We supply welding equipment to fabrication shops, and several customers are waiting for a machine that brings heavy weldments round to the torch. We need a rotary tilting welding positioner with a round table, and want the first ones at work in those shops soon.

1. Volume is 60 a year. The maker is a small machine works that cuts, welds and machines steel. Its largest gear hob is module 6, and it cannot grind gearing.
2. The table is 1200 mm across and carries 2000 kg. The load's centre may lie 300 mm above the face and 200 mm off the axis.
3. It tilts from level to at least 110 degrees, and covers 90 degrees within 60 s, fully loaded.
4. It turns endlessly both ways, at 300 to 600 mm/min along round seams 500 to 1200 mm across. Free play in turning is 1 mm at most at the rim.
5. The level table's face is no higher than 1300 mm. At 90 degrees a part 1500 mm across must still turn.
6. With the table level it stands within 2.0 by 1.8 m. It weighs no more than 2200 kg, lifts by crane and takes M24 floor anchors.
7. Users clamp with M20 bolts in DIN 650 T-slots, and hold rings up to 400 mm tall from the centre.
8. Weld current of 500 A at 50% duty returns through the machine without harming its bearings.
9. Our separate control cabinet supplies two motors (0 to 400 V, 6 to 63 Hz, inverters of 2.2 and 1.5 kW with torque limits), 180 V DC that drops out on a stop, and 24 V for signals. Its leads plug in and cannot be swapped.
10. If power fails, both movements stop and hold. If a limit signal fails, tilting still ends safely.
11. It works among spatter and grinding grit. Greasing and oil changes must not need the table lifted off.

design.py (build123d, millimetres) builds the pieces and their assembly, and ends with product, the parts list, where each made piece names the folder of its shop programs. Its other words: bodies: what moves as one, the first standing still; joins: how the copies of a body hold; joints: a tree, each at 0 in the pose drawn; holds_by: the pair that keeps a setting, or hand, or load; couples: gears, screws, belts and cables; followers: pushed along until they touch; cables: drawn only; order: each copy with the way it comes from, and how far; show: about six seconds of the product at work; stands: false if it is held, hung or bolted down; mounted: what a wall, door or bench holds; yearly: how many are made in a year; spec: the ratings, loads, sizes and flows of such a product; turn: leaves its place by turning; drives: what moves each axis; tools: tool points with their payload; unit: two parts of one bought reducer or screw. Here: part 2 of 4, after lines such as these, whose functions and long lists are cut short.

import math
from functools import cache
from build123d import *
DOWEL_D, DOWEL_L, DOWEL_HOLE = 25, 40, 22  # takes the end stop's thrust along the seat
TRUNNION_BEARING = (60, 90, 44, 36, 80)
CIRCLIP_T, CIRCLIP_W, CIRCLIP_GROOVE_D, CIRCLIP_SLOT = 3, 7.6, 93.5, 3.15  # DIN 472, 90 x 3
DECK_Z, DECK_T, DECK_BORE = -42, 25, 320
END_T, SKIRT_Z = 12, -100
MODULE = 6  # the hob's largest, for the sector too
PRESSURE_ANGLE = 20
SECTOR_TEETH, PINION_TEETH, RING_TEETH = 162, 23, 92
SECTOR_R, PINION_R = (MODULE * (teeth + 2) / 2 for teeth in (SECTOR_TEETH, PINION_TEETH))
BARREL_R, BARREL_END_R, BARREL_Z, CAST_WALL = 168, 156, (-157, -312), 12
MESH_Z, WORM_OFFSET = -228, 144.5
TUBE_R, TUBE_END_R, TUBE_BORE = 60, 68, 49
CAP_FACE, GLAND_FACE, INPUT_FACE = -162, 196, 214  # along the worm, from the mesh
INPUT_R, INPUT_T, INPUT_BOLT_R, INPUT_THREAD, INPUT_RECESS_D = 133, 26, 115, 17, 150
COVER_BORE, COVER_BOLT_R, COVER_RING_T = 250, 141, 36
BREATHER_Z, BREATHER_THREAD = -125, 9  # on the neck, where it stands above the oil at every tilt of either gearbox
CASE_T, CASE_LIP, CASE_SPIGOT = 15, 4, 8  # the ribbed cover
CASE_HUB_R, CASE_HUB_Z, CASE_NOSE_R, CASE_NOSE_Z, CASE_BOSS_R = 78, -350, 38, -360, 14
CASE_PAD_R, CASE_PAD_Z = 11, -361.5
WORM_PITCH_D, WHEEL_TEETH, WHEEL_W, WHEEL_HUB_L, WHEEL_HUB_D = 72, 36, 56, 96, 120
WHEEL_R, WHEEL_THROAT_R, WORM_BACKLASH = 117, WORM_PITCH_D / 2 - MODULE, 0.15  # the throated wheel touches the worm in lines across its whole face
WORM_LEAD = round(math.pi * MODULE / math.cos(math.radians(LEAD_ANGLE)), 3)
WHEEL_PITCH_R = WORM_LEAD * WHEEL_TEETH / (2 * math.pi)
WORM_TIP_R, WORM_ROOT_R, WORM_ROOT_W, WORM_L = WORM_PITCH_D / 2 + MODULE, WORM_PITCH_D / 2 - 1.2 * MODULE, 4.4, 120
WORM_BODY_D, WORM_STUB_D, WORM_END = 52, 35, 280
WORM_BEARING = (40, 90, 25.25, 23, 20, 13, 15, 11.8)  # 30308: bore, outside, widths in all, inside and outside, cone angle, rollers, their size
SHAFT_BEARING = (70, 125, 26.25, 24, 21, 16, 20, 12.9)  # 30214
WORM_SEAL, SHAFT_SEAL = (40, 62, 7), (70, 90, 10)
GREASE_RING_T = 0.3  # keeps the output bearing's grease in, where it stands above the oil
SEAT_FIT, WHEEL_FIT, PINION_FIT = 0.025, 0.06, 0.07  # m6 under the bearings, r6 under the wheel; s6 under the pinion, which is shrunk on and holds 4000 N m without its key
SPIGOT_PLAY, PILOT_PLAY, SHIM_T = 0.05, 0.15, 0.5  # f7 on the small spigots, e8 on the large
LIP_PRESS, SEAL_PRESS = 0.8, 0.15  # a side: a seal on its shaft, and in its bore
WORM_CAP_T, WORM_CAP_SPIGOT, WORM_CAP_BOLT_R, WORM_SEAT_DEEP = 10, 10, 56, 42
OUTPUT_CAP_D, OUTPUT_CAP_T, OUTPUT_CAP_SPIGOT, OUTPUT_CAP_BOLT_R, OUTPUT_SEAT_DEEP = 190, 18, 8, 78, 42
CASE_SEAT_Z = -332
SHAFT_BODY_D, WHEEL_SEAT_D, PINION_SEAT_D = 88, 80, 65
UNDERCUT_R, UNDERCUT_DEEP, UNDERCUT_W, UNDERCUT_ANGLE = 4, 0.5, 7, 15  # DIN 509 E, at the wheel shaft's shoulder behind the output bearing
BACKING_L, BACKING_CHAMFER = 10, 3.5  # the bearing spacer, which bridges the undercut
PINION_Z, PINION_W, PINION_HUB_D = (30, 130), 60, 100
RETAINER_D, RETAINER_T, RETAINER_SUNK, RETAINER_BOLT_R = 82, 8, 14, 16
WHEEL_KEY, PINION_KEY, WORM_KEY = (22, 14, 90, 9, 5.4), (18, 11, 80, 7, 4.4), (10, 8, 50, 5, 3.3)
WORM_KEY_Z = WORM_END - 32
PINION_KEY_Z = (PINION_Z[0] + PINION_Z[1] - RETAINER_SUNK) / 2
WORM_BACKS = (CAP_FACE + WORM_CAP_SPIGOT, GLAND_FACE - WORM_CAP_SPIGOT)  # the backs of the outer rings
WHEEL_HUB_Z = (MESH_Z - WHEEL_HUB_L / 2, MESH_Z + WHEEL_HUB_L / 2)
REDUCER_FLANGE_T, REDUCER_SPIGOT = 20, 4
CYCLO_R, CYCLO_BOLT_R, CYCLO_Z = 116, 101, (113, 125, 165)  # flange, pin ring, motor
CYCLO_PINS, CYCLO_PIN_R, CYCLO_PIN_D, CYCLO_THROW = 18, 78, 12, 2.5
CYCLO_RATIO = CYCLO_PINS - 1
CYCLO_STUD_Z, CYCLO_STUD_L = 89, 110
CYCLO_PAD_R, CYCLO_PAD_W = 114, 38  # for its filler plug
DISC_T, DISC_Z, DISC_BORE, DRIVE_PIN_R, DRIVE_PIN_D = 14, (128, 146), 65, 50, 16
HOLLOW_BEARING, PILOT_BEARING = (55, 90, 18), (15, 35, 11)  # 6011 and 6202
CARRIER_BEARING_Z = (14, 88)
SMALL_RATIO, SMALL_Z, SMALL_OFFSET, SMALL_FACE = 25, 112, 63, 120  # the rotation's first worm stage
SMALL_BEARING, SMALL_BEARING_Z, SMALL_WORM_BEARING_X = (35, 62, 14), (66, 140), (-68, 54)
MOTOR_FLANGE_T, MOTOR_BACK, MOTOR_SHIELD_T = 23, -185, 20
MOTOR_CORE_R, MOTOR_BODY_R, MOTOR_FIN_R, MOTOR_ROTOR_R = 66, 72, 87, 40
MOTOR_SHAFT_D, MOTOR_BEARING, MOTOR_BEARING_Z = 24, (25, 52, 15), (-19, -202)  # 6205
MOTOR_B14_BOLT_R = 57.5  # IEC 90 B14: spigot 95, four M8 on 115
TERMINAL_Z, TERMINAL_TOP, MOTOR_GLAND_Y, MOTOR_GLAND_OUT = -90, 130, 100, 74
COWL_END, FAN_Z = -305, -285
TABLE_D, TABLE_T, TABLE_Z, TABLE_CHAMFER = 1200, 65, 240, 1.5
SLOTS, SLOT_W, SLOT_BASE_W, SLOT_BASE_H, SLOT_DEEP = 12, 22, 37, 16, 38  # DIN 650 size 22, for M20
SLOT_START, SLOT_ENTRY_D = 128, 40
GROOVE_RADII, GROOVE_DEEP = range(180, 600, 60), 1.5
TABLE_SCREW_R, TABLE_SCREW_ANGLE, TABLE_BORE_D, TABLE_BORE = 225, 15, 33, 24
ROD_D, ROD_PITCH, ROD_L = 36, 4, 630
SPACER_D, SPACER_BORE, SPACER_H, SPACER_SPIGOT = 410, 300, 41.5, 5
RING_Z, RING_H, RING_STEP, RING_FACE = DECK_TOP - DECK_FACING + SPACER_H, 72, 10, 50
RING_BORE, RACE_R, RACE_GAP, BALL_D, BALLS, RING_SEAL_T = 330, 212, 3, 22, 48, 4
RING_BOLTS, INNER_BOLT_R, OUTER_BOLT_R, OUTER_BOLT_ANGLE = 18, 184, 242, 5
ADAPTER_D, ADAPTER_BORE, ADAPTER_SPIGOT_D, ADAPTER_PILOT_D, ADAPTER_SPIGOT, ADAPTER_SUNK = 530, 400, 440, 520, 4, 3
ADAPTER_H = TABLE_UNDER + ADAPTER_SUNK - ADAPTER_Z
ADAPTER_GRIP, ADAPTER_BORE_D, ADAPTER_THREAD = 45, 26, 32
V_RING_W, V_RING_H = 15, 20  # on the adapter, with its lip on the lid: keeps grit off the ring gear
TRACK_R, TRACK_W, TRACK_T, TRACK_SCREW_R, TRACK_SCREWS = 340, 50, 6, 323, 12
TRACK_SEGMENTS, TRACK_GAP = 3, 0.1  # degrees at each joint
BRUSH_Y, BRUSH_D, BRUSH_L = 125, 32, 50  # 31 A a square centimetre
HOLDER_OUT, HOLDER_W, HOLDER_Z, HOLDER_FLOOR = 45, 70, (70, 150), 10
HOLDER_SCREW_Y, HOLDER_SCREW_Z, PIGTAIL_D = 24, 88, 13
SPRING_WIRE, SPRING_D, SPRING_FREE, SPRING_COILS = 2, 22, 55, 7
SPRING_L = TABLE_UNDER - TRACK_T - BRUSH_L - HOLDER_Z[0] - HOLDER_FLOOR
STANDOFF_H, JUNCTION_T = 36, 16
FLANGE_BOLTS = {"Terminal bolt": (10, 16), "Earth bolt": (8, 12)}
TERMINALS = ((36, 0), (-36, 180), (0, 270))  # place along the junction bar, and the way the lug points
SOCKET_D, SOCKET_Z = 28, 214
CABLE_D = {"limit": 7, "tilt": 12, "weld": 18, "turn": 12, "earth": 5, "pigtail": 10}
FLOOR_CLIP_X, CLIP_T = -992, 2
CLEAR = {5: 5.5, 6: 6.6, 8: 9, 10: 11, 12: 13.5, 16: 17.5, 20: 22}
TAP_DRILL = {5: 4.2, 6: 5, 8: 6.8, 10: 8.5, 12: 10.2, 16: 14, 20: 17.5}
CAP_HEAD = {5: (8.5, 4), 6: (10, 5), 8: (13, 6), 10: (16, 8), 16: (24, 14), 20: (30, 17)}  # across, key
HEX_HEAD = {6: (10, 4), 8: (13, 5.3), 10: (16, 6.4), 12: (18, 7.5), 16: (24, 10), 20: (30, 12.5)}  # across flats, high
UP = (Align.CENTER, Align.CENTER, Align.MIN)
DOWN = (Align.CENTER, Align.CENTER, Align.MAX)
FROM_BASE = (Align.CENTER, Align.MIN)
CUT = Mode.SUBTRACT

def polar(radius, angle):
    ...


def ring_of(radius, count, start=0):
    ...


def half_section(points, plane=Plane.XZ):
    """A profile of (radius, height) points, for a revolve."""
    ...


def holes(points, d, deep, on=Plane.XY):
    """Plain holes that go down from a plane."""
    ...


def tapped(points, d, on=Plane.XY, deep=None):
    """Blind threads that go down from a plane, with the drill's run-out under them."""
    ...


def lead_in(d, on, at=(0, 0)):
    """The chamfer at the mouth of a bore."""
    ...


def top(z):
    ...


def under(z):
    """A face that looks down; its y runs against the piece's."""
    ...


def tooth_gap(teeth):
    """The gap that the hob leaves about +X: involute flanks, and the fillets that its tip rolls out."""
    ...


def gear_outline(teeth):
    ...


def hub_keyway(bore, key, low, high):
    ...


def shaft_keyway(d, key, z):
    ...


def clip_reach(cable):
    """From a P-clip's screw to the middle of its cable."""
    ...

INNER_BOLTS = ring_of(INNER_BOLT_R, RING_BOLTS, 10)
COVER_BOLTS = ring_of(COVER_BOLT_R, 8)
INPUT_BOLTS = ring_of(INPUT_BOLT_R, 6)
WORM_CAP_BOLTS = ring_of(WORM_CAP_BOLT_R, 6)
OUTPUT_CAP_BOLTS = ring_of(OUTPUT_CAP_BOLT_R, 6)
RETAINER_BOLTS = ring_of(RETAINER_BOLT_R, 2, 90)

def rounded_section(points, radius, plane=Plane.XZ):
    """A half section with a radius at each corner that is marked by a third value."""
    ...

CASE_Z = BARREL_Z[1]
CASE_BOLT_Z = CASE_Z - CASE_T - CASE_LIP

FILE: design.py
CASE_INSIDE = [(0, CASE_SEAT_Z - 6), (SHAFT_BEARING[1] / 2 - 6, CASE_SEAT_Z - 6), (SHAFT_BEARING[1] / 2 - 6, CASE_SEAT_Z), (SHAFT_BEARING[1] / 2, CASE_SEAT_Z),
               (SHAFT_BEARING[1] / 2, CASE_Z + CASE_SPIGOT - 1), (SHAFT_BEARING[1] / 2 + 1, CASE_Z + CASE_SPIGOT)]
CASE_PILOT_R = (COVER_BORE - PILOT_PLAY) / 2
CASE_JOINT = [(CASE_PILOT_R - 1, CASE_Z + CASE_SPIGOT), (CASE_PILOT_R, CASE_Z + CASE_SPIGOT - 1), (CASE_PILOT_R, CASE_Z), (BARREL_END_R, CASE_Z)]


def cover_casting(inside, stock=0):
    """The ribbed outside of the gearbox cover, over a given inner profile."""
    face = CASE_Z - CASE_T
    with BuildPart() as cover:
        revolve(rounded_section([*inside, (BARREL_END_R - 0.7, CASE_BOLT_Z, 3), (BARREL_END_R - 8, CASE_BOLT_Z), (BARREL_END_R - 10, face), (CASE_HUB_R + 1, face, 0), (CASE_HUB_R, CASE_HUB_Z, 0),
                                 (58, CASE_HUB_Z), (56, CASE_HUB_Z + 1.5), (CASE_NOSE_R + 1, CASE_HUB_Z + 1.5, 0), (CASE_NOSE_R, CASE_NOSE_Z, 0), (CASE_PAD_R + 1, CASE_NOSE_Z),
                                 (CASE_PAD_R - stock / 10, CASE_PAD_Z - stock), (0, CASE_PAD_Z - stock)], 3), Axis.Z)
        for k in range(len(COVER_BOLTS)):
            sections = []
            for radius, z in ((CASE_HUB_R - 4, CASE_HUB_Z + 3), (BARREL_END_R - 7, CASE_BOLT_Z + 0.5)):
                foot = 3.5 + (face + 1 - z) * 0.15
                sections.append(half_section([(-foot, face + 1), (-3.5, z), (3.5, z), (foot, face + 1)], Plane.YZ.rotated((0, 0, 360 * (k + 0.5) / len(COVER_BOLTS))).offset(radius)))
            loft(sections, ruled=True)
        with Locations(under(face + 1)), Locations(*COVER_BOLTS):
            Cone(CASE_BOSS_R, CASE_BOSS_R - 1, CASE_LIP + 2.5 + stock, align=UP)
    return cover.part


@cache
def make_gearbox_cover():
    with BuildPart() as cover:
        add(cover_casting(CASE_INSIDE + CASE_JOINT))
        holes(COVER_BOLTS, CLEAR[12], CASE_T + CASE_LIP + 2, top(CASE_Z))
        holes(COVER_BOLTS, 2 * CASE_BOSS_R + 1, 2, under(CASE_BOLT_Z - 2))
        holes([(0, 0)], 12, 30, under(CASE_PAD_Z))  # M12 x 1.5, oil level
    return cover.part


def spigot(bore, long, play=SPIGOT_PLAY):
    """The outside of a cap's spigot, from its tip to its flange at z = 0."""
    r = (bore - play) / 2
    return [(r - 1, -long), (r, 1 - long), (r, 0)]


def seal_seat(seal, face):
    """A cap's bore, from its outer face to the shoulder behind the seal."""
    return [(seal[1] / 2 + 1, face), (seal[1] / 2, face - 1), (seal[1] / 2, face - seal[2] - 1), (seal[0] / 2 + 4, face - seal[2] - 1)]


WORM_CAP_RIM = [(TUBE_END_R, 0), (TUBE_END_R, WORM_CAP_T - 1.5), (TUBE_END_R - 1.5, WORM_CAP_T)]
WORM_CAP_RELIEF_R = WORM_BEARING[1] / 2 - 7
END_CAP_OUTSIDE = spigot(WORM_BEARING[1], WORM_CAP_SPIGOT + SHIM_T) + WORM_CAP_RIM
END_CAP_INSIDE = [(0, -6), (WORM_CAP_RELIEF_R, -6), (WORM_CAP_RELIEF_R, -WORM_CAP_SPIGOT - SHIM_T)]
INPUT_CAP_OUTSIDE = spigot(WORM_BEARING[1], WORM_CAP_SPIGOT) + WORM_CAP_RIM
INPUT_CAP_INSIDE = seal_seat(WORM_SEAL, WORM_CAP_T) + [(WORM_SEAL[0] / 2 + 4, -6), (WORM_CAP_RELIEF_R, -6), (WORM_CAP_RELIEF_R, -WORM_CAP_SPIGOT)]
OUTPUT_CAP_OUTSIDE = spigot(SHAFT_BEARING[1], OUTPUT_CAP_SPIGOT + SHIM_T) + [((OUTPUT_CAP_D - PILOT_PLAY) / 2, 0), ((OUTPUT_CAP_D - PILOT_PLAY) / 2, OUTPUT_CAP_T - 2), (OUTPUT_CAP_D / 2 - 2, OUTPUT_CAP_T)]
OUTPUT_CAP_INSIDE = seal_seat(SHAFT_SEAL, OUTPUT_CAP_T) + [(SHAFT_SEAL[0] / 2 + 4, -4), (SHAFT_BEARING[1] / 2 - 6, -4), (SHAFT_BEARING[1] / 2 - 6, -OUTPUT_CAP_SPIGOT - SHIM_T)]
OUTPUT_CAP_BORE_D, OUTPUT_CAP_BORE = 18, 11


@cache
def make_worm_end_cap():
    with BuildPart() as cap:
        revolve(half_section(END_CAP_OUTSIDE + [(0, WORM_CAP_T)] + END_CAP_INSIDE), Axis.Z)
        holes(WORM_CAP_BOLTS, CLEAR[8], WORM_CAP_T, top(WORM_CAP_T))
    return cap.part


@cache
def make_worm_input_cap():
    with BuildPart() as cap:
        revolve(half_section(INPUT_CAP_OUTSIDE + INPUT_CAP_INSIDE), Axis.Z)
        holes(WORM_CAP_BOLTS, CLEAR[8], WORM_CAP_T, top(WORM_CAP_T))
    return cap.part


@cache
def make_output_cap():
    """Holds the seal and the outer ring; its rim is the gearbox's pilot in the wall or deck."""
    with BuildPart() as cap:
        revolve(half_section(OUTPUT_CAP_OUTSIDE + OUTPUT_CAP_INSIDE), Axis.Z)
        holes(OUTPUT_CAP_BOLTS, CLEAR[10], OUTPUT_CAP_T, top(OUTPUT_CAP_T))
        holes(OUTPUT_CAP_BOLTS, OUTPUT_CAP_BORE_D, OUTPUT_CAP_BORE, top(OUTPUT_CAP_T))
    return cap.part


def shim(outside, bore, bolts, d):
    """Sets the end play of a pair of taper roller bearings."""
    with BuildPart() as ring:
        Cylinder(outside / 2, SHIM_T, align=UP)
        holes([(0, 0)], bore + 1, SHIM_T, top(SHIM_T))
        holes(bolts, CLEAR[d], SHIM_T, top(SHIM_T))
    return ring.part


@cache
def make_worm_shim():
    return shim(2 * TUBE_END_R - 1, WORM_BEARING[1], WORM_CAP_BOLTS, 8)


@cache
def make_output_shim():
    return shim(OUTPUT_CAP_D - 2, SHAFT_BEARING[1], OUTPUT_CAP_BOLTS, 10)


WORM_JOURNAL_R = (WORM_BEARING[0] + SEAT_FIT) / 2
WORM_SHOULDERS = (WORM_BACKS[0] + WORM_BEARING[2], WORM_BACKS[1] - WORM_BEARING[2])
WORM_OUTSIDE = [(WORM_JOURNAL_R - 1, WORM_BACKS[0] + 1), (WORM_JOURNAL_R, WORM_BACKS[0] + 2), (WORM_JOURNAL_R, WORM_SHOULDERS[0]), (WORM_BODY_D / 2, WORM_SHOULDERS[0]),
                (WORM_BODY_D / 2, -WORM_L / 2 - 9), (WORM_TIP_R, -WORM_L / 2), (WORM_TIP_R, WORM_L / 2), (WORM_BODY_D / 2, WORM_L / 2 + 9),
                (WORM_BODY_D / 2, WORM_SHOULDERS[1]), (WORM_JOURNAL_R, WORM_SHOULDERS[1]), (WORM_JOURNAL_R, INPUT_FACE - 4), ((WORM_STUB_D - SEAT_FIT) / 2, INPUT_FACE + 2),
                ((WORM_STUB_D - SEAT_FIT) / 2, WORM_END - 1), (WORM_STUB_D / 2 - 1, WORM_END)]


@cache
def make_worm():
    """Bought with its wheel as a matched set. One start, right-handed, with straight flanks."""
    spread = (WORM_TIP_R + 1 - WORM_ROOT_R) * math.tan(math.radians(PRESSURE_ANGLE))
    groove = half_section([(WORM_ROOT_R, -WORM_ROOT_W / 2), (WORM_TIP_R + 1, -WORM_ROOT_W / 2 - spread), (WORM_TIP_R + 1, WORM_ROOT_W / 2 + spread), (WORM_ROOT_R, WORM_ROOT_W / 2)])
    one_turn = sweep(groove, Helix(WORM_LEAD, WORM_LEAD, WORM_PITCH_D / 2), is_frenet=True)
    turns = math.ceil((WORM_L / 2 + 18) / WORM_LEAD)
    with BuildPart() as worm:
        revolve(half_section([(0, WORM_OUTSIDE[0][1]), *WORM_OUTSIDE, (0, WORM_END)]), Axis.Z)
        for k in range(-turns, turns):
            with Locations((0, 0, k * WORM_LEAD)):
                add(one_turn, mode=CUT)
        shaft_keyway(WORM_STUB_D, WORM_KEY, WORM_KEY_Z)
    return worm.part


WHEEL_WEB, WHEEL_RIM_R = 24, 82


def wheel_gap_section(z):
    """The gap that a hob of the worm's shape rolls out, in the plane at z from the wheel's middle."""
    root = WORM_OFFSET - math.sqrt((WORM_TIP_R + 0.2 * MODULE) ** 2 - z ** 2)

    def flank(radius, side):
        reached = []
        for high in (root + (radius - root) * k / 100 for k in range(100)):
            near, run = WORM_OFFSET - high, math.sqrt(radius ** 2 - high ** 2)
            half = (WORM_LEAD - WORM_ROOT_W + WORM_BACKLASH) / 2 - (math.hypot(near, z) - WORM_ROOT_R) * math.tan(math.radians(PRESSURE_ANGLE))
            lead = WORM_LEAD * math.atan2(z, near) / (2 * math.pi)
            reached.append((half + side * lead) / WHEEL_PITCH_R + abs(math.asin(run / radius) - run / WHEEL_PITCH_R))
        return polar(radius, side * math.degrees(max(reached)))

    flanks = [[flank(root + (WHEEL_R + 1 - root) * share, side) for share in (0.03, 0.1, 0.2, 0.35, 0.5, 0.65, 0.8, 1)] for side in (-1, 1)]
    with BuildSketch(top(z)) as gap:
        with BuildLine():
            for points in flanks:
                Spline(*points)
            for end in (0, -1):
                Line(flanks[0][end], flanks[1][end])
        make_face()
    return gap.sketch


@cache
def make_worm_wheel():
    hub, rim, web = WHEEL_HUB_L / 2, WHEEL_W / 2, WHEEL_WEB / 2
    side = [(WHEEL_SEAT_D / 2, hub), (WHEEL_HUB_D / 2 - 1.5, hub), (WHEEL_HUB_D / 2, web, 0), (WHEEL_RIM_R - 1, web, 0), (WHEEL_RIM_R, rim), (WHEEL_R, rim)]
    gap = loft([wheel_gap_section((rim + 0.5) * k / 4) for k in range(-4, 5)])
    with BuildPart() as wheel:
        revolve(rounded_section([*side, *((r, -z, *rest) for r, z, *rest in reversed(side))], 6), Axis.Z)
        Torus(WORM_OFFSET, WHEEL_THROAT_R, mode=CUT)
        with PolarLocations(0, WHEEL_TEETH):
            add(gap, mode=CUT)
        chamfer([e for e in wheel.edges().filter_by(GeomType.CIRCLE) if abs(e.radius - WHEEL_SEAT_D / 2) < 0.1], 1)
        hub_keyway(WHEEL_SEAT_D, WHEEL_KEY, -WHEEL_HUB_L / 2, WHEEL_HUB_L / 2)
    return wheel.part


SHAFT_JOURNAL_R, WHEEL_SEAT_R, PINION_SEAT_R = (SHAFT_BEARING[0] + SEAT_FIT) / 2, (WHEEL_SEAT_D + WHEEL_FIT) / 2, (PINION_SEAT_D + PINION_FIT) / 2
SHAFT_END, SHAFT_SHOULDER = PINION_Z[1] - RETAINER_SUNK - 1, -OUTPUT_CAP_SPIGOT - SHAFT_BEARING[2] - GREASE_RING_T - BACKING_L
UNDERCUT_FLOOR_R, UNDERCUT_RAMP = SHAFT_BEARING[0] / 2 - UNDERCUT_DEEP, UNDERCUT_DEEP / math.tan(math.radians(UNDERCUT_ANGLE))
UNDERCUT = [(UNDERCUT_FLOOR_R, SHAFT_SHOULDER), (UNDERCUT_FLOOR_R, SHAFT_SHOULDER + UNDERCUT_W - UNDERCUT_RAMP), (SHAFT_JOURNAL_R, SHAFT_SHOULDER + UNDERCUT_W)]
SHAFT_OUTSIDE = [(SHAFT_JOURNAL_R - 1, CASE_SEAT_Z + 1), (SHAFT_JOURNAL_R, CASE_SEAT_Z + 2), (SHAFT_JOURNAL_R, WHEEL_HUB_Z[0] + 1), (WHEEL_SEAT_R - 1, WHEEL_HUB_Z[0] + 1),
                 (WHEEL_SEAT_R, WHEEL_HUB_Z[0] + 2), (WHEEL_SEAT_R, WHEEL_HUB_Z[1]), (SHAFT_BODY_D / 2, WHEEL_HUB_Z[1]), (SHAFT_BODY_D / 2, SHAFT_SHOULDER),
                 *UNDERCUT, (SHAFT_JOURNAL_R, PINION_Z[0] - 2), (SHAFT_JOURNAL_R - 0.7, PINION_Z[0]), (PINION_SEAT_R, PINION_Z[0]),
                 (PINION_SEAT_R, SHAFT_END - 1), (PINION_SEAT_R - 1, SHAFT_END)]


@cache
def make_wheel_shaft():
    with BuildPart() as shaft:
        revolve(half_section([(0, SHAFT_OUTSIDE[0][1]), *SHAFT_OUTSIDE, (0, SHAFT_END)]), Axis.Z)
        fillet([e for e in shaft.edges().filter_by(GeomType.CIRCLE) if abs(e.radius - UNDERCUT_FLOOR_R) < 0.01], UNDERCUT_R)
        shaft_keyway(WHEEL_SEAT_D, WHEEL_KEY, MESH_Z)
        shaft_keyway(PINION_SEAT_D, PINION_KEY, PINION_KEY_Z)
        tapped(RETAINER_BOLTS, 10, top(SHAFT_END))
    return shaft.part


SLEEVE_L = WHEEL_HUB_Z[0] - CASE_SEAT_Z - SHAFT_BEARING[2]
SLEEVE_OUTSIDE = [(SHAFT_BODY_D / 2 - 0.5, 0), (SHAFT_BODY_D / 2, 0.5), (SHAFT_BODY_D / 2, SLEEVE_L - 0.5), (SHAFT_BODY_D / 2 - 0.5, SLEEVE_L)]
SLEEVE_INSIDE = [(SHAFT_BEARING[0] / 2 + 0.7, SLEEVE_L), (SHAFT_BEARING[0] / 2 + 0.2, SLEEVE_L - 0.5), (SHAFT_BEARING[0] / 2 + 0.2, 0.5), (SHAFT_BEARING[0] / 2 + 0.7, 0)]


@cache
def make_wheel_sleeve():
    """Faced to length at assembly, so that the wheel's throat lies on the worm."""
    with BuildPart() as sleeve:
        revolve(half_section(SLEEVE_OUTSIDE + SLEEVE_INSIDE), Axis.Z)
    return sleeve.part


BACKING_BORE_R = SHAFT_BEARING[0] / 2 + 0.1
BACKING_OUTSIDE = [(SHAFT_BODY_D / 2 - 0.5, 0), (SHAFT_BODY_D / 2, 0.5), (SHAFT_BODY_D / 2, BACKING_L - 0.5), (SHAFT_BODY_D / 2 - 0.5, BACKING_L)]
BACKING_INSIDE = [(BACKING_BORE_R + 0.5, BACKING_L), (BACKING_BORE_R, BACKING_L - 0.5), (BACKING_BORE_R, BACKING_CHAMFER), (BACKING_BORE_R + BACKING_CHAMFER, 0)]


@cache
def make_bearing_spacer():
    """Its large chamfer faces the shaft's shoulder and clears the radius there; its other face clamps the grease ring, which the journal centres."""
    with BuildPart() as spacer:
        revolve(half_section(BACKING_OUTSIDE + BACKING_INSIDE), Axis.Z)
    return spacer.part


PINION_FLOOR = PINION_Z[1] - RETAINER_SUNK
PINION_OUTSIDE = [(PINION_HUB_D / 2 - 1, PINION_Z[0]), (PINION_HUB_D / 2, PINION_Z[0] + 1), (PINION_HUB_D / 2, PINION_Z[1] - PINION_W), (PINION_R - 2, PINION_Z[1] - PINION_W),
                  (PINION_R, PINION_Z[1] - PINION_W + 2), (PINION_R, PINION_Z[1] - 2), (PINION_R - 2, PINION_Z[1])]
PINION_INSIDE = [(RETAINER_D / 2 + 2, PINION_Z[1]), (RETAINER_D / 2 + 2, PINION_FLOOR), (PINION_SEAT_D / 2, PINION_FLOOR), (PINION_SEAT_D / 2, PINION_Z[0] + 0.6), (PINION_SEAT_D / 2 + 0.6, PINION_Z[0])]


@cache
def make_pinion():
    gap = tooth_gap(PINION_TEETH)
    with BuildPart() as pinion:
        revolve(half_section(PINION_OUTSIDE + PINION_INSIDE), Axis.Z)
        with BuildSketch(top(PINION_Z[1])), PolarLocations(0, PINION_TEETH):
            add(gap)
        extrude(amount=-PINION_W, mode=CUT)
        hub_keyway(PINION_SEAT_D, PINION_KEY, *PINION_Z)
    return pinion.part


@cache
def make_pinion_retainer():
    with BuildPart() as retainer:
        Cylinder(RETAINER_D / 2, RETAINER_T, align=UP)
        holes(RETAINER_BOLTS, CLEAR[10], RETAINER_T, top(RETAINER_T))
    return retainer.part


# ================================================================ table
OUTER_BOLTS = ring_of(OUTER_BOLT_R, RING_BOLTS, OUTER_BOLT_ANGLE)
TABLE_SCREWS = ring_of(TABLE_SCREW_R, 6, TABLE_SCREW_ANGLE)
TRACK_HOLES = ring_of(TRACK_SCREW_R, TRACK_SCREWS, TABLE_SCREW_ANGLE)
SPACER_OUTSIDE = [*spigot(DECK_BORE, SPACER_SPIGOT, PILOT_PLAY), (SPACER_D / 2, 0), (SPACER_D / 2, SPACER_H), *((r, SPACER_H - z) for r, z in reversed(spigot(RING_BORE, SPACER_SPIGOT, PILOT_PLAY)))]
SPACER_INSIDE = [(SPACER_BORE / 2, SPACER_H + SPACER_SPIGOT), (SPACER_BORE / 2, -SPACER_SPIGOT)]


@cache
def make_ring_seat():
    with BuildPart() as seat:
        revolve(half_section(SPACER_OUTSIDE + SPACER_INSIDE), Axis.Z)
        holes(INNER_BOLTS, CLEAR[16], SPACER_H, top(SPACER_H))
    return seat.part


ADAPTER_PILOT_R = (ADAPTER_PILOT_D - PILOT_PLAY) / 2
ADAPTER_SPIGOT_R = (ADAPTER_SPIGOT_D - PILOT_PLAY) / 2


@cache
def make_table_adapter():
    with BuildPart() as adapter:
        revolve(half_section([(ADAPTER_BORE / 2, -ADAPTER_SPIGOT), (ADAPTER_SPIGOT_R - 1, -ADAPTER_SPIGOT), (ADAPTER_SPIGOT_R, 1 - ADAPTER_SPIGOT), (ADAPTER_SPIGOT_R, 0), (ADAPTER_D / 2, 0),
                              (ADAPTER_D / 2, ADAPTER_H - ADAPTER_SPIGOT), (ADAPTER_PILOT_R, ADAPTER_H - ADAPTER_SPIGOT), (ADAPTER_PILOT_R, ADAPTER_H - 1), (ADAPTER_PILOT_R - 1, ADAPTER_H),
                              (ADAPTER_BORE / 2, ADAPTER_H)]), Axis.Z)
        holes(OUTER_BOLTS, CLEAR[16], ADAPTER_H, top(ADAPTER_H))
        holes(OUTER_BOLTS, ADAPTER_BORE_D, ADAPTER_H - ADAPTER_GRIP, top(ADAPTER_H))
        holes(TABLE_SCREWS, 20, ADAPTER_THREAD, top(ADAPTER_H))
        holes(TABLE_SCREWS, TAP_DRILL[20], ADAPTER_H + ADAPTER_SPIGOT, top(ADAPTER_H))
    return adapter.part


@cache
def make_table():
    with BuildPart() as table:
        Cylinder(TABLE_D / 2, TABLE_T, align=DOWN)
        chamfer(table.edges().filter_by(GeomType.CIRCLE), TABLE_CHAMFER)
        for radius in GROOVE_RADII:
            revolve(half_section([(radius - GROOVE_DEEP, 0), (radius, -GROOVE_DEEP), (radius + GROOVE_DEEP, 0)]), Axis.Z, mode=CUT)
        with PolarLocations(SLOT_START, SLOTS):
            Cylinder(SLOT_ENTRY_D / 2, SLOT_DEEP, align=DOWN, mode=CUT)
            Box(TABLE_D / 2, SLOT_W, SLOT_DEEP, align=(Align.MIN, Align.CENTER, Align.MAX), mode=CUT)
            with Locations((0, 0, -SLOT_DEEP)):
                Box(TABLE_D / 2, SLOT_BASE_W, SLOT_BASE_H, align=(Align.MIN, Align.CENTER, Align.MIN), mode=CUT)
        holes([(0, 0)], ADAPTER_PILOT_D, ADAPTER_SUNK, under(-TABLE_T))
        holes([(0, 0)], ROD_D, TABLE_T)  # M36
        holes(TABLE_SCREWS, CLEAR[20], TABLE_T)
        holes(TABLE_SCREWS, TABLE_BORE_D, TABLE_BORE)
        tapped(TRACK_HOLES, 6, under(-TABLE_T))
    return table.part


# ================================================================ weld return
@cache
def make_current_ring_segment():
    with BuildPart() as segment:
        with BuildSketch(Plane.XZ), Locations((TRACK_R, -TRACK_T)):
            Rectangle(TRACK_W, TRACK_T, align=FROM_BASE)
        revolve(axis=Axis.Z, revolution_arc=360 / TRACK_SEGMENTS - TRACK_GAP)
        holes(TRACK_HOLES[:TRACK_SCREWS // TRACK_SEGMENTS], CLEAR[6], TRACK_T)
    return segment.part


HOLDER_H = HOLDER_Z[1] - HOLDER_Z[0]
HOLDER_HOLES = [(side * HOLDER_SCREW_Y, HOLDER_SCREW_Z - HOLDER_Z[0]) for side in (-1, 1)]
HOLDER_BORE = BRUSH_D + 0.5


@cache
def make_brush_holder():
    """Of laminate, so that the weld current stays out of the box and the bearings."""
    with BuildPart() as holder:
        Box(HOLDER_OUT, HOLDER_W, HOLDER_H, align=UP)
        holes([(0, 0)], HOLDER_BORE, HOLDER_H - HOLDER_FLOOR, top(HOLDER_H))
        holes([(0, 0)], PIGTAIL_D, HOLDER_H, top(HOLDER_H))
        holes(HOLDER_HOLES, CLEAR[8], HOLDER_OUT, Plane.YZ.offset(HOLDER_OUT / 2))
    return holder.part


def tube(bore, outside, long):
    with BuildPart() as ring:
        Cylinder(outside / 2, long, align=UP)
        Cylinder(bore / 2, long, align=UP, mode=CUT)
    return ring.part


@cache
def make_brush_spring():
    return tube(SPRING_D - 2 * SPRING_WIRE, SPRING_D, SPRING_L)


@cache
def make_brush():
    with BuildPart() as brush:
        Cylinder(BRUSH_D / 2, BRUSH_L, align=UP)
        chamfer(brush.edges().filter_by(GeomType.CIRCLE).sort_by(Axis.Z)[-1], 1.5)
    return brush.part


# ================================================================ bought: bearings, seals, keys
def roller_path(size):
    """Radius and height of a taper roller's middle, and half its width across the raceways."""
    bore, outside, wide, _, _, angle, _, roller = size
    return (bore + outside) / 4, wide / 2, roller / 2 / math.cos(math.radians(angle))


@cache
def make_taper_cup(size):
    (radius, middle, half), slope = roller_path(size), math.tan(math.radians(size[5]))
    race = [(radius + half + 0.04 + (z - middle) * slope, z) for z in (size[4], 0)]
    with BuildPart() as cup:
        revolve(half_section([(size[1] / 2 - 1, 0), (size[1] / 2, 1), (size[1] / 2, size[4]), *race]), Axis.Z)
    return cup.part


@cache
def make_taper_cone(size):
    bore, _, wide, inner_w, _, angle, rollers, roller = size
    (radius, middle, half), slope = roller_path(size), math.tan(math.radians(angle))
    low, high = wide - inner_w, wide - 3
    race = [(radius - half + 0.2 + (z - middle) * slope, z) for z in (low, high)]
    with BuildPart() as cone:
        revolve(half_section([(bore / 2, low), *race, (race[1][0] + 3, high), (race[1][0] + 3, wide), (bore / 2 + 1.5, wide), (bore / 2, wide - 1.5)]), Axis.Z)
        with PolarLocations(radius, rollers), Locations(Pos(0, 0, middle) * Rot(0, angle, 0)):
            Cylinder(roller / 2, 0.62 * inner_w)
    return cone.part


@cache
def make_grease_ring():
    """Clamped behind the inner ring; its rim runs on the face of the outer ring."""
    bore, outside, wide, _, cup = SHAFT_BEARING[:5]
    inner = [(bore / 2 + 0.1, wide), (outside / 2 - 5, wide), (outside / 2 - 2, cup)]
    with BuildPart() as ring:
        revolve(half_section([*inner, (inner[2][0] + GREASE_RING_T, cup), (inner[1][0] + GREASE_RING_T / 2, wide + GREASE_RING_T), (inner[0][0], wide + GREASE_RING_T)]), Axis.Z)
    return ring.part


@cache
def make_trunnion_inner():
    bore, _, wide, _, sphere = TRUNNION_BEARING
    with BuildPart() as ring:
        Sphere(sphere / 2)
        Cylinder(sphere, wide, mode=Mode.INTERSECT)
        Cylinder(bore / 2, wide, mode=CUT)
        lead_in(bore, top(wide / 2))
        lead_in(bore, under(-wide / 2))
    return ring.part


@cache
def make_trunnion_outer():
    """Grease runs round its groove, and through two holes to the sphere."""
    _, outside, _, wide, sphere = TRUNNION_BEARING
    with BuildPart() as ring:
        Cylinder(outside / 2, wide)
        chamfer(ring.edges().filter_by(GeomType.CIRCLE), 1)
        Sphere(sphere / 2 + 0.04, mode=CUT)
        Torus(outside / 2 + 1, 3, mode=CUT)
        Cylinder(2, outside, rotation=(90, 0, 0), mode=CUT)
    return ring.part


@cache
def make_circlip():
    """Sprung into its groove; it thins toward the two eyes for the pliers."""
    outer = CIRCLIP_GROOVE_D / 2
    eyes = [polar(outer - 4.5, side * 12 - 90) for side in (-1, 1)]
    with BuildPart() as clip:
        with BuildSketch():
            Circle(outer)
            with Locations((0, -0.2 * CIRCLIP_W)):
                Circle(outer - 0.8 * CIRCLIP_W, mode=CUT)
            Rectangle(12, 2 * outer, align=(Align.CENTER, Align.MAX), mode=CUT)
            with Locations(*eyes):
                Circle(4)
                Circle(1.75, mode=CUT)
        extrude(amount=CIRCLIP_T / 2, both=True)
    return clip.part


@cache
def make_ball_outer(size):
    bore, outside, wide = size
    radius, ball = (bore + outside) / 4, 0.28 * (outside - bore)
    with BuildPart() as ring:
        with BuildSketch(Plane.XZ):
            Polygon((radius + 0.3 * ball, 0), (outside / 2, 0), (outside / 2, wide), (radius + 0.3 * ball, wide), align=None)
            with Locations((radius, wide / 2)):
                Circle(ball / 2 + 0.03, mode=CUT)
        revolve(axis=Axis.Z)
    return ring.part


@cache
def make_ball_inner(size):
    bore, outside, wide = size
    radius, ball = (bore + outside) / 4, 0.28 * (outside - bore)
    with BuildPart() as ring:
        add(tube(bore, 2 * radius - 0.7 * ball, wide))
        with Locations((0, 0, wide / 2)), PolarLocations(radius, round(3.6 * radius / ball)):
            Sphere(ball / 2)
    return ring.part


@cache
def make_shaft_seal(size):
    """Its open side, with the lip, looks down toward the oil."""
    r, outer, w = size[0] / 2, size[1] / 2 + SEAL_PRESS, size[2]
    with BuildPart() as seal:
        revolve(half_section([(outer, 0), (outer, w), (r + 1.5, w), (r + 1.5, 0.7 * w), (r - LIP_PRESS, 0.3 * w), (r + 1.5, 0.05 * w), (r + 3, 0.1 * w), (r + 3, 0.72 * w), (outer - 2.5, 0.72 * w), (outer - 2.5, 0)]), Axis.Z)
    return seal.part


@cache
def make_key(size):
    with BuildPart() as key:
        with BuildSketch():
            SlotOverall(size[2], size[0])
        extrude(amount=size[1])
    return key.part


@cache
def make_slewing_inner():
    with BuildPart() as ring:
        add(tube(RING_BORE, 2 * RACE_R - RACE_GAP, RING_H))
        with Locations((0, 0, (RING_H + RING_STEP) / 2)), PolarLocations(RACE_R, BALLS):
            Sphere(BALL_D / 2)
        lead_in(RING_BORE, under(0))
        holes(INNER_BOLTS, CLEAR[16], RING_H, top(RING_H))
        holes([(0, RING_H / 2)], 10, 8, Plane((RING_BORE / 2 - 0.5, 0, 0), (0, -1, 0), (-1, 0, 0)))  # grease port, M10 x 1
    return ring.part


@cache
def make_slewing_outer():
    with BuildPart() as ring:
        extrude(gear_outline(RING_TEETH), RING_FACE)
        Cylinder(ADAPTER_PILOT_D / 2, RING_H, align=UP)
        holes([(0, 0)], 2 * RACE_R + RACE_GAP, RING_H, top(RING_H))
        holes([(0, 0)], ADAPTER_SPIGOT_D, ADAPTER_SPIGOT + 1, top(RING_H))
        with Locations((0, 0, (RING_H - RING_STEP) / 2)):
            Torus(RACE_R, BALL_D / 2 + 0.04, mode=CUT)
        holes(OUTER_BOLTS, 16, 32, top(RING_H))
    return ring.part

@cache
def make_slewing_lower_seal():
    return tube(2 * (RACE_R - SEAL_PRESS) - RACE_GAP, 2 * RACE_R + 12, RING_SEAL_T)


@cache
def make_slewing_upper_seal():
    return tube(2 * RACE_R - 12, 2 * (RACE_R + SEAL_PRESS) + RACE_GAP, RING_SEAL_T)


@cache
def make_v_ring():
    """As it sits, stretched on the adapter from its free bore of 495."""
    bore, rim = ADAPTER_D / 2 - SEAL_PRESS, ADAPTER_D / 2 + V_RING_W
    with BuildPart() as ring:
        revolve(half_section([(bore, 6), (rim - 2, -LIP_PRESS), (rim, 1.5), (bore + 5, 8.5), (rim, 8.5), (rim, 12), (bore + 7, V_RING_H), (bore, V_RING_H)]), Axis.Z)
    return ring.part


# ================================================================ bought: cycloidal reducer
CYCLO_BOLTS = ring_of(CYCLO_BOLT_R, 6, 30)
REDUCER_SEAL = (HOLLOW_BEARING[0], 72, 8)
CYCLO_FILLER = Plane((-CYCLO_PAD_R, 0, (CYCLO_Z[1] + CYCLO_Z[2]) / 2), (0, 1, 0), (-1, 0, 0))


def reducer_flange():
    """The points of the flange and spigot with which a reducer sits on the gearbox."""
    spigot_r = (INPUT_RECESS_D - SPIGOT_PLAY) / 2
    return [(REDUCER_SEAL[1] / 2, 0), (spigot_r - 5, 0), (spigot_r - 5, -REDUCER_SPIGOT), (spigot_r - 0.7, -REDUCER_SPIGOT), (spigot_r, 0.7 - REDUCER_SPIGOT), (spigot_r, 0),
            (INPUT_R - 1, 0), (INPUT_R, 1), (INPUT_R, REDUCER_FLANGE_T, 3)]


@cache
def make_cycloid_housing():
    flange, ring, _ = CYCLO_Z
    seat, (first, second) = HOLLOW_BEARING[1] / 2, CARRIER_BEARING_Z
    with BuildPart() as housing:
        revolve(rounded_section([*reducer_flange(), (56, REDUCER_FLANGE_T, 0), (58, 58, 30), (84, 88, 30), (86, flange, 4), (CYCLO_R, flange, 3), (CYCLO_R, ring), (70, ring), (70, second + 20),
                                 (seat, second + 20), (seat, first), (REDUCER_SEAL[1] / 2, first)], 8), Axis.Z)
        for angle in (0, 120, 240):
            with BuildSketch(Plane.XZ.rotated((0, 0, angle))):
                Polygon((50, 19), (100, 19), (100, flange + 1), (80, flange + 1), (50, 70), align=None)
            extrude(amount=4, both=True)
        holes(INPUT_BOLTS, CLEAR[10], REDUCER_FLANGE_T, top(REDUCER_FLANGE_T))
        holes(CYCLO_BOLTS, CLEAR[10], ring - flange, top(ring))
    return housing.part


@cache
def make_cycloid_pin_ring():
    _, low, high = CYCLO_Z
    with BuildPart() as ring:
        revolve(rounded_section([(CYCLO_PIN_R, low), (CYCLO_R - 1, low), (CYCLO_R, low + 1), (CYCLO_R, low + 9), (98, low + 9, 0), (98, high - 9, 0), (CYCLO_R, high - 9), (CYCLO_R, high - 1),
                                 (CYCLO_R - 1, high), (CYCLO_PIN_R, high)], 4), Axis.Z)
        with Locations((0, 0, low + 2)):
            with Locations(*CYCLO_BOLTS):
                Cylinder(13, high - low - 4, align=UP)
            with PolarLocations(CYCLO_PIN_R, CYCLO_PINS):
                Cylinder(CYCLO_PIN_D / 2, high - low - 4, align=UP)
        with Locations(CYCLO_FILLER):
            Box(CYCLO_PAD_W, high - low - 4, 20, align=DOWN)
        holes([(0, 0)], 24, 2, CYCLO_FILLER.offset(2))
        holes([(0, 0)], 16, 14, CYCLO_FILLER)
        holes(CYCLO_BOLTS, CLEAR[10], high - low, top(high))
    return ring.part


@cache
def make_cycloid_disc():
    """One lobe fewer than the ring has pins."""
    points, steps = [], 12 * CYCLO_RATIO
    for k in range(steps):
        t = 360 * k / steps
        path = Vector(polar(CYCLO_PIN_R, t)) - Vector(polar(CYCLO_THROW, CYCLO_PINS * t))
        normal = Vector(polar(CYCLO_PIN_R, t)) - Vector(polar(CYCLO_THROW * CYCLO_PINS, CYCLO_PINS * t))
        points.append(path - normal.normalized() * (CYCLO_PIN_D / 2 + 0.15))
    with BuildPart() as disc:
        with BuildSketch():
            with BuildLine():
                Spline(*points, periodic=True)
            make_face()
        extrude(amount=DISC_T)
        holes([(0, 0)], DISC_BORE, DISC_T, top(DISC_T))
        holes(ring_of(DRIVE_PIN_R, 8), DRIVE_PIN_D + 2 * CYCLO_THROW + 0.2, DISC_T, top(DISC_T))
    return disc.part


@cache
def make_cycloid_stud():
    with BuildPart() as stud:
        Cylinder(5, CYCLO_STUD_L, align=UP)
        chamfer(stud.edges().filter_by(GeomType.CIRCLE), 0.8)
    return stud.part


@cache
def make_cycloid_spacer():
    return tube(2 * CYCLO_PIN_R - CYCLO_PIN_D - 14, 2 * CYCLO_PIN_R - CYCLO_PIN_D, DISC_Z[1] - DISC_Z[0] - DISC_T - 0.4)


def keyed_bore(d, key_w, key_deep, low, high):
    holes([(0, 0)], d + 0.02, high - low, top(high))
    hub_keyway(d, (key_w, 0, 0, 0, key_deep), low, high)


@cache
def make_cycloid_eccentric():
    """Two throws half a turn apart, each with its rollers."""
    with BuildPart() as eccentric:
        with Locations((0, 0, DISC_Z[0])):
            Cylinder(20, DISC_Z[1] + DISC_T - DISC_Z[0], align=UP)
        for side, z in zip((1, -1), DISC_Z):
            with Locations((side * CYCLO_THROW, 0, z + DISC_T / 2)):
                Cylinder(DISC_BORE / 2 - 7.8, DISC_T)
                with PolarLocations(DISC_BORE / 2 - 4.03, 16):
                    Cylinder(4, DISC_T - 2)
        keyed_bore(MOTOR_SHAFT_D - 0.05, 8, 3.3, DISC_Z[0], DISC_Z[1] + DISC_T)
    return eccentric.part


@cache
def make_cycloid_carrier():
    """A hollow output shaft with eight sleeved pins."""
    flange, ring, motor = CYCLO_Z
    r, seat = HOLLOW_BEARING[0] / 2, CARRIER_BEARING_Z[1] + HOLLOW_BEARING[2]
    with BuildPart() as carrier:
        revolve(half_section([(0, 3), (r, 3), (r, seat), (r + 4, seat), (r + 4, flange - 2), (DRIVE_PIN_R + 11, flange - 2), (DRIVE_PIN_R + 11, ring + 1), (PILOT_BEARING[1] / 2, ring + 1),
                              (PILOT_BEARING[1] / 2, flange), (PILOT_BEARING[1] / 2 - 3, flange), (PILOT_BEARING[1] / 2 - 3, flange - 3), (0, flange - 3)]), Axis.Z)
        with Locations((0, 0, ring)), PolarLocations(DRIVE_PIN_R, 8):
            Cylinder(DRIVE_PIN_D / 2, motor - ring - 4, align=UP)
        keyed_bore(WORM_STUB_D, WORM_KEY[0], WORM_KEY[4], 3, WORM_END - INPUT_FACE + 5)
    return carrier.part


# ================================================================ bought: small worm reducer
SMALL_INPUT = Plane((0, SMALL_OFFSET, SMALL_Z), (0, 0, 1), (-1, 0, 0))  # z along its worm, away from the motor, which lies under the middle of the box
B14_BOLTS = ring_of(MOTOR_B14_BOLT_R, 4, 45)
SMALL_FLANGE_T = 10


@cache
def make_small_reducer_case():
    low, high = SMALL_BEARING_Z[0] - 4, SMALL_BEARING_Z[1] + HOLLOW_BEARING[2] + 4
    with BuildPart() as case:
        revolve(rounded_section([*reducer_flange(), (56, REDUCER_FLANGE_T, 0), (56, low + 1), (REDUCER_SEAL[1] / 2, low + 1)], 6), Axis.Z)
        with BuildSketch(top(low)), Locations((0, 16)):
            RectangleRounded(144, 172, 20)
        extrude(amount=high - low)
        with Locations(SMALL_INPUT.offset(-SMALL_FACE)):
            Cylinder(70, SMALL_FLANGE_T, align=UP)
            Cylinder(38, SMALL_FACE - 70, align=UP)
        revolve(half_section([(0, low - 1), (REDUCER_SEAL[1] / 2, low - 1), (REDUCER_SEAL[1] / 2, low + 4), (HOLLOW_BEARING[1] / 2, low + 4), (HOLLOW_BEARING[1] / 2, low + 24), (60, low + 24), (60, high - 24),
                              (HOLLOW_BEARING[1] / 2, high - 24), (HOLLOW_BEARING[1] / 2, high - 4), (0, high - 4)]), Axis.Z, mode=CUT)
        with Locations(SMALL_INPUT.offset(-SMALL_FACE)):
            Cylinder(47.5, 4, align=UP, mode=CUT)
            Cylinder(26, 170, align=UP, mode=CUT)
        with Locations(*[SMALL_INPUT.offset(x) for x in SMALL_WORM_BEARING_X]):
            Cylinder(SMALL_BEARING[1] / 2, SMALL_BEARING[2], align=UP, mode=CUT)
        holes([(0, 0)], 52, 20, SMALL_INPUT.offset(60))
        holes(B14_BOLTS, CLEAR[8], SMALL_FLANGE_T, SMALL_INPUT.offset(SMALL_FLANGE_T - SMALL_FACE))
        holes(INPUT_BOLTS, CLEAR[10], REDUCER_FLANGE_T, top(REDUCER_FLANGE_T))
    return case.part


@cache
def make_small_reducer_wheel():
    r, end = HOLLOW_BEARING[0] / 2, SMALL_BEARING_Z[1] + HOLLOW_BEARING[2] - 1
    with BuildPart() as wheel:
        revolve(half_section([(0, 3), (r, 3), (r, SMALL_Z - 14), (43.5, SMALL_Z - 14), (43.5, SMALL_Z + 14), (r, SMALL_Z + 14), (r, end), (0, end)]), Axis.Z)
        keyed_bore(WORM_STUB_D, WORM_KEY[0], WORM_KEY[4], 3, end)
    return wheel.part


@cache
def make_small_reducer_worm():
    start, end = 6 - SMALL_FACE, SMALL_WORM_BEARING_X[1] + SMALL_BEARING[2] - 1
    with BuildPart() as worm:
        revolve(half_section([(0, start), (SMALL_BEARING[0] / 2, start), (SMALL_BEARING[0] / 2, -30), (19, -30), (19, 30), (SMALL_BEARING[0] / 2, 30), (SMALL_BEARING[0] / 2, end), (0, end)]), Axis.Z)
        keyed_bore(MOTOR_SHAFT_D, 8, 3.3, start, start + 48)
    return worm.part


# ================================================================ bought: motors, shaft along +z from the flange's face, terminal box toward +y
def shield_seat(low):
    """A bearing's seat and the shaft's way through an end shield."""
    holes([(0, 0)], MOTOR_BEARING[1], MOTOR_BEARING[2], top(low + MOTOR_BEARING[2]))
    Cylinder(MOTOR_BEARING[0] / 2 + 3, 500, mode=CUT)


@cache
def make_tilt_motor_flange():
    with BuildPart() as flange:
        revolve(rounded_section([(0, 0), (CYCLO_R - 1, 0), (CYCLO_R, -1), (CYCLO_R, -MOTOR_FLANGE_T, 5), (0, -MOTOR_FLANGE_T)], 0), Axis.Z)
        shield_seat(MOTOR_BEARING_Z[0])
        holes(ring_of(CYCLO_BOLT_R, 6), CLEAR[10], MOTOR_FLANGE_T)
    return flange.part


@cache
def make_turn_motor_flange():
    with BuildPart() as flange:
        revolve(half_section([(0, 3), (47, 3), (47.48, 2.5), (47.48, 0), (70, 0), (70, -14), (MOTOR_BODY_R, -MOTOR_FLANGE_T), (0, -MOTOR_FLANGE_T)]), Axis.Z)
        shield_seat(MOTOR_BEARING_Z[0])
        holes(B14_BOLTS, 8, 18)
    return flange.part


@cache
def make_motor_housing():
    long = -MOTOR_BACK - MOTOR_FLANGE_T
    with BuildPart() as housing:
        with BuildSketch(top(MOTOR_BACK)):
            Circle(MOTOR_BODY_R)
            with PolarLocations(MOTOR_BODY_R - 2, 32, 360 / 64):
                Trapezoid(4.4, MOTOR_FIN_R - MOTOR_BODY_R + 2, 87, rotation=-90, align=FROM_BASE)
        extrude(amount=long)
        for angle in (45, 135, 225, 315):  # ribbed bosses for the feet
            with Locations(Rot(0, 0, angle) * Plane.YZ.offset(MOTOR_BODY_R - 2).location), Locations((0, -83), (0, -138)):
                Cylinder(13, 22, align=UP)
                for turn in (0, 90):
                    Box(36, 6, 21, rotation=(0, 0, turn), align=UP)
        with Locations((-MOTOR_BODY_R + 2, 0, -110)):
            Box(MOTOR_FIN_R - MOTOR_BODY_R + 3, 34, 78, align=(Align.MAX, Align.CENTER, Align.CENTER))  # field for the rating plate
        lid = Plane((0, TERMINAL_TOP, TERMINAL_Z), (1, 0, 0), (0, 1, 0))
        with BuildSketch(lid.offset(-16)):
            RectangleRounded(96, 90, 8)
        extrude(amount=-60)
        with BuildSketch(lid.offset(-16)):
            RectangleRounded(100 - 12, 90 - 8, 5)
        extrude(amount=-26, mode=CUT)
        with Locations(Plane((46, MOTOR_GLAND_Y, TERMINAL_Z), (0, 0, 1), (1, 0, 0))):
            Cylinder(12, MOTOR_GLAND_OUT - 46, align=UP)
            Cylinder(6.2, 2 * (MOTOR_GLAND_OUT - 46), mode=CUT)
        holes([(0, 0)], 2 * MOTOR_CORE_R, long, top(-MOTOR_FLANGE_T))
    return housing.part


@cache
def make_motor_lid():
    with BuildPart() as lid:
        with BuildSketch():
            RectangleRounded(116, 108, 10)
        extrude(amount=14)
        chamfer(lid.edges().group_by(Axis.Z)[-1], 4)
        with BuildSketch(top(14)):
            RectangleRounded(84, 72, 6)
        extrude(amount=2)
        with BuildSketch(top(16)):
            RectangleRounded(60, 40, 3)
        extrude(amount=-1, mode=CUT)
        with Locations(top(14)), GridLocations(94, 86, 2, 2):
            Cylinder(4, 2, align=UP)
    return lid.part


@cache
def make_motor_stator():
    gap = MOTOR_ROTOR_R + 0.3
    with BuildPart() as stator:
        revolve(rounded_section([(gap, -55), (gap + 4, -55), (gap + 4, -30, 0), (MOTOR_CORE_R - 4, -30, 0), (MOTOR_CORE_R - 4, -55), (MOTOR_CORE_R, -55), (MOTOR_CORE_R, -153),
                                 (MOTOR_CORE_R - 4, -153), (MOTOR_CORE_R - 4, -178, 0), (gap + 4, -178, 0), (gap + 4, -153), (gap, -153)], 7), Axis.Z)
    return stator.part


@cache
def make_motor_rotor(axis):
    r, end = MOTOR_BEARING[0] / 2, FAN_Z
    nose = [(MOTOR_SHAFT_D / 2, 38), ((PILOT_BEARING[0] + SEAT_FIT) / 2, 38), ((PILOT_BEARING[0] + SEAT_FIT) / 2, 51), (0, 51)] if axis == "tilt" else [(MOTOR_SHAFT_D / 2, 49), (MOTOR_SHAFT_D / 2 - 1, 50), (0, 50)]
    with BuildPart() as rotor:
        revolve(half_section([(0, end), (10, end), (10, MOTOR_BACK - MOTOR_SHIELD_T + 1), (r, MOTOR_BACK - MOTOR_SHIELD_T + 1), (r, MOTOR_BACK - 2), (r + 2, MOTOR_BACK - 2), (r + 2, -153), (MOTOR_ROTOR_R, -153),
                              (MOTOR_ROTOR_R, -55), (r + 2, -55), (r + 2, MOTOR_BEARING_Z[0]), (r, MOTOR_BEARING_Z[0]), (r, 0), (MOTOR_SHAFT_D / 2, 0), *nose]), Axis.Z)
        with BuildSketch(Plane((MOTOR_SHAFT_D / 2 - 4, 0, 22), (0, 0, 1), (1, 0, 0))):
            SlotOverall(28, 8)
        extrude(amount=7)
    return rotor.part


@cache
def make_motor_rear_shield():
    with BuildPart() as shield:
        with Locations(top(MOTOR_BACK)):
            Cylinder(MOTOR_BODY_R, MOTOR_SHIELD_T, align=DOWN)
            with PolarLocations(MOTOR_BODY_R, 4, 45):
                Box(2 * (MOTOR_FIN_R - MOTOR_BODY_R) + 4, 16, MOTOR_SHIELD_T, align=DOWN)
        Cylinder(MOTOR_FIN_R, 500, mode=Mode.INTERSECT)
        shield_seat(MOTOR_BEARING_Z[1])
    return shield.part


@cache
def make_brake_disc():
    with BuildPart() as disc:
        revolve(half_section([(10, -0.1), (48, -0.1), (48, -8.9), (17, -8.9), (17, -20), (10, -20)]), Axis.Z)
    return disc.part


@cache
def make_brake_coil():
    """Its springs press the armature on the disc when the power is off."""
    with BuildPart() as brake:
        revolve(half_section([(21, -9), (64, -9), (64, -16), (62, -16), (62, -17), (64, -17), (64, -48), (21, -48)]), Axis.Z)
        with PolarLocations(56, 3, 90):
            Cylinder(5, 10, align=DOWN)
    return brake.part


@cache
def make_motor_fan():
    with BuildPart() as fan:
        Cylinder(18, 24, align=UP)
        with Locations((0, 0, 22)):
            Cylinder(66, 2, align=UP)
        with PolarLocations(16, 9):
            Box(58, 2, 23, align=(Align.MIN, Align.CENTER, Align.MIN))
        holes([(0, 0)], 20, 24, top(24))
    return fan.part


@cache
def make_motor_cowl():
    end, mouth, r = COWL_END, MOTOR_BACK - 1, MOTOR_FIN_R
    with BuildPart() as cowl:
        revolve(rounded_section([(0, end), (r + 1.5, end, 16), (r + 1.5, mouth), (r, mouth), (r, end + 1.5, 14.5), (0, end + 1.5)], 0), Axis.Z)
        with BuildSketch(top(end)):
            for radius in (26, 42, 58):
                with PolarLocations(radius, round(radius / 3)):
                    Circle(4.5)
        extrude(amount=2, mode=CUT)
        for angle in (45, 135, 225, 315):
            with Locations(Rot(0, 0, angle) * Plane.YZ.offset(r + 1).location), Locations((0, mouth - 12)):
                Cylinder(4.5, 3.5, align=UP)
        with Locations(Plane((0, r + 0.5, -235), (1, 0, 0), (0, 1, 0))):  # the gland for the brake's short lead to the terminal box, which is not drawn
            Cylinder(10, 10, align=UP)
    return cowl.part


# ================================================================ bought: screws and fittings
@cache
def make_cap_screw(d, long):
    across, key = CAP_HEAD[d]
    with BuildPart() as screw:
        revolve(half_section([(0, -long), (d / 2 - 0.6, -long), (d / 2, 0.6 - long), (d / 2, 0), (across / 2, 0), (across / 2, 0.9 * d), (across / 2 - 0.1 * d, d), (0, d)]), Axis.Z)
        with BuildSketch(top(d)):
            RegularPolygon(key / 2, 6, major_radius=False)
        extrude(amount=-0.55 * d, mode=CUT)
    return screw.part


def hexagon(flats, high):
    corner = flats / math.sqrt(3)
    with BuildPart() as prism:
        with BuildSketch():
            RegularPolygon(flats / 2, 6, major_radius=False)
        extrude(amount=high)
        revolve(half_section([(0.47 * flats, high), (corner + 0.1, high), (corner + 0.1, high - 0.065 * flats)]), Axis.Z, mode=CUT)
    return prism.part


@cache
def make_hex_bolt(d, long):
    with BuildPart() as bolt:
        add(hexagon(*HEX_HEAD[d]))
        revolve(half_section([(0, -long), (d / 2 - 0.6, -long), (d / 2, 0.6 - long), (d / 2, 0), (0, 0)]), Axis.Z)
    return bolt.part


@cache
def make_flange_bolt(name):
    d, long = FLANGE_BOLTS[name]
    with BuildPart() as bolt:
        add(make_hex_bolt(d, long))
        Cylinder(1.05 * d, 1.5, align=UP)
    return bolt.part


@cache
def make_nut(d, flats, high):
    with BuildPart() as nut:
        add(hexagon(flats, high))
        holes([(0, 0)], d, high, top(high))
    return nut.part


@cache
def make_washer(size):
    return tube(*size)


@cache
def make_dowel():
    with BuildPart() as dowel:
        Cylinder(DOWEL_D / 2, DOWEL_L, align=UP)
        chamfer(dowel.edges().filter_by(GeomType.CIRCLE), 0.1 * DOWEL_D)
    return dowel.part


@cache
def make_socket_plug():
    with BuildPart() as plug:
        Cylinder(8, 12, align=DOWN)
        Cylinder(10.5, 3, align=UP)
        with BuildSketch(top(3)):
            RegularPolygon(4, 6, major_radius=False)
        extrude(amount=-7.5, mode=CUT)
    return plug.part


@cache
def make_level_plug():
    with BuildPart() as plug:
        Cylinder(6, 12, align=DOWN)
        Cylinder(8.5, 3, align=UP)
        add(hexagon(13, 9))
    return plug.part


@cache
def make_breather():
    """Its taper thread seals by itself; a sprung valve under the cap lets air out, and no oil."""
    with BuildPart() as breather:
        add(hexagon(13, 5))
        revolve(half_section([(1.5, -BREATHER_THREAD), (5, -BREATHER_THREAD), (5, 0), (4, 5), (4, 7), (6, 7), (6, 11), (4.5, 13), (0, 13), (0, 0), (1.5, 0)]), Axis.Z)
    return breather.part


@cache
def make_grease_nipple():
    with BuildPart() as nipple:
        add(hexagon(11, 3))
        revolve(half_section([(0, -5.5), (5, -5.5), (5, 0), (3.3, 3), (2.3, 6), (3.25, 8), (2.5, 10.5), (0, 10.5)]), Axis.Z)
    return nipple.part


@cache
def make_cable_gland():
    with BuildPart() as gland:
        add(hexagon(24, 6))
        revolve(half_section([(0, -10), (10, -10), (10, 9), (12, 9), (12, 19), (8.5, 24), (0, 24)]), Axis.Z)
        Cylinder(CABLE_D["tilt"] / 2 + 0.1, 60, mode=CUT)
    return gland.part


@cache
def make_panel_socket(contacts):
    """Keyed, with a flange outside the panel and a thread through it."""
    with BuildPart() as socket:
        revolve(half_section([(0, -16), (SOCKET_D / 2, -16), (SOCKET_D / 2, 0), (18, 0), (18, 3), (15, 3), (15, 16), (12, 16), (12, 4), (0, 4)]), Axis.Z)
        with Locations((12, 0, 4)):
            Box(3, 3, 11, align=UP)
        with Locations(top(4)), Locations((0, 0), *(ring_of(7, contacts - 1) if contacts > 1 else [])):
            Cylinder(1.25 if contacts > 1 else 6.5, 9, align=UP)
    return socket.part


@cache
def make_clip(cable):
    r, reach = CABLE_D[cable] / 2, clip_reach(cable)
    with BuildPart() as clip:
        with BuildSketch(Plane.XZ):
            with Locations((-reach, 0)):
                Rectangle(reach + 7, CLIP_T, align=(Align.MIN, Align.MIN))
            with Locations((-reach, r + CLIP_T + 0.2)):
                Circle(r + CLIP_T)
                Circle(r + 0.1, mode=CUT)
        extrude(amount=7.5, both=True)
        holes([(0, 0)], 6.4, CLIP_T, top(CLIP_T))
    return clip.part


@cache
def make_standoff():
    with BuildPart() as standoff:
        add(hexagon(32, STANDOFF_H - JUNCTION_T + 1))
        Cylinder(5, END_T - 1, align=DOWN)
        with Locations(top(STANDOFF_H)):
            Box(100, 24, JUNCTION_T, align=DOWN)
        holes([(x, 0) for x, _ in TERMINALS], 10, JUNCTION_T, top(STANDOFF_H))
    return standoff.part
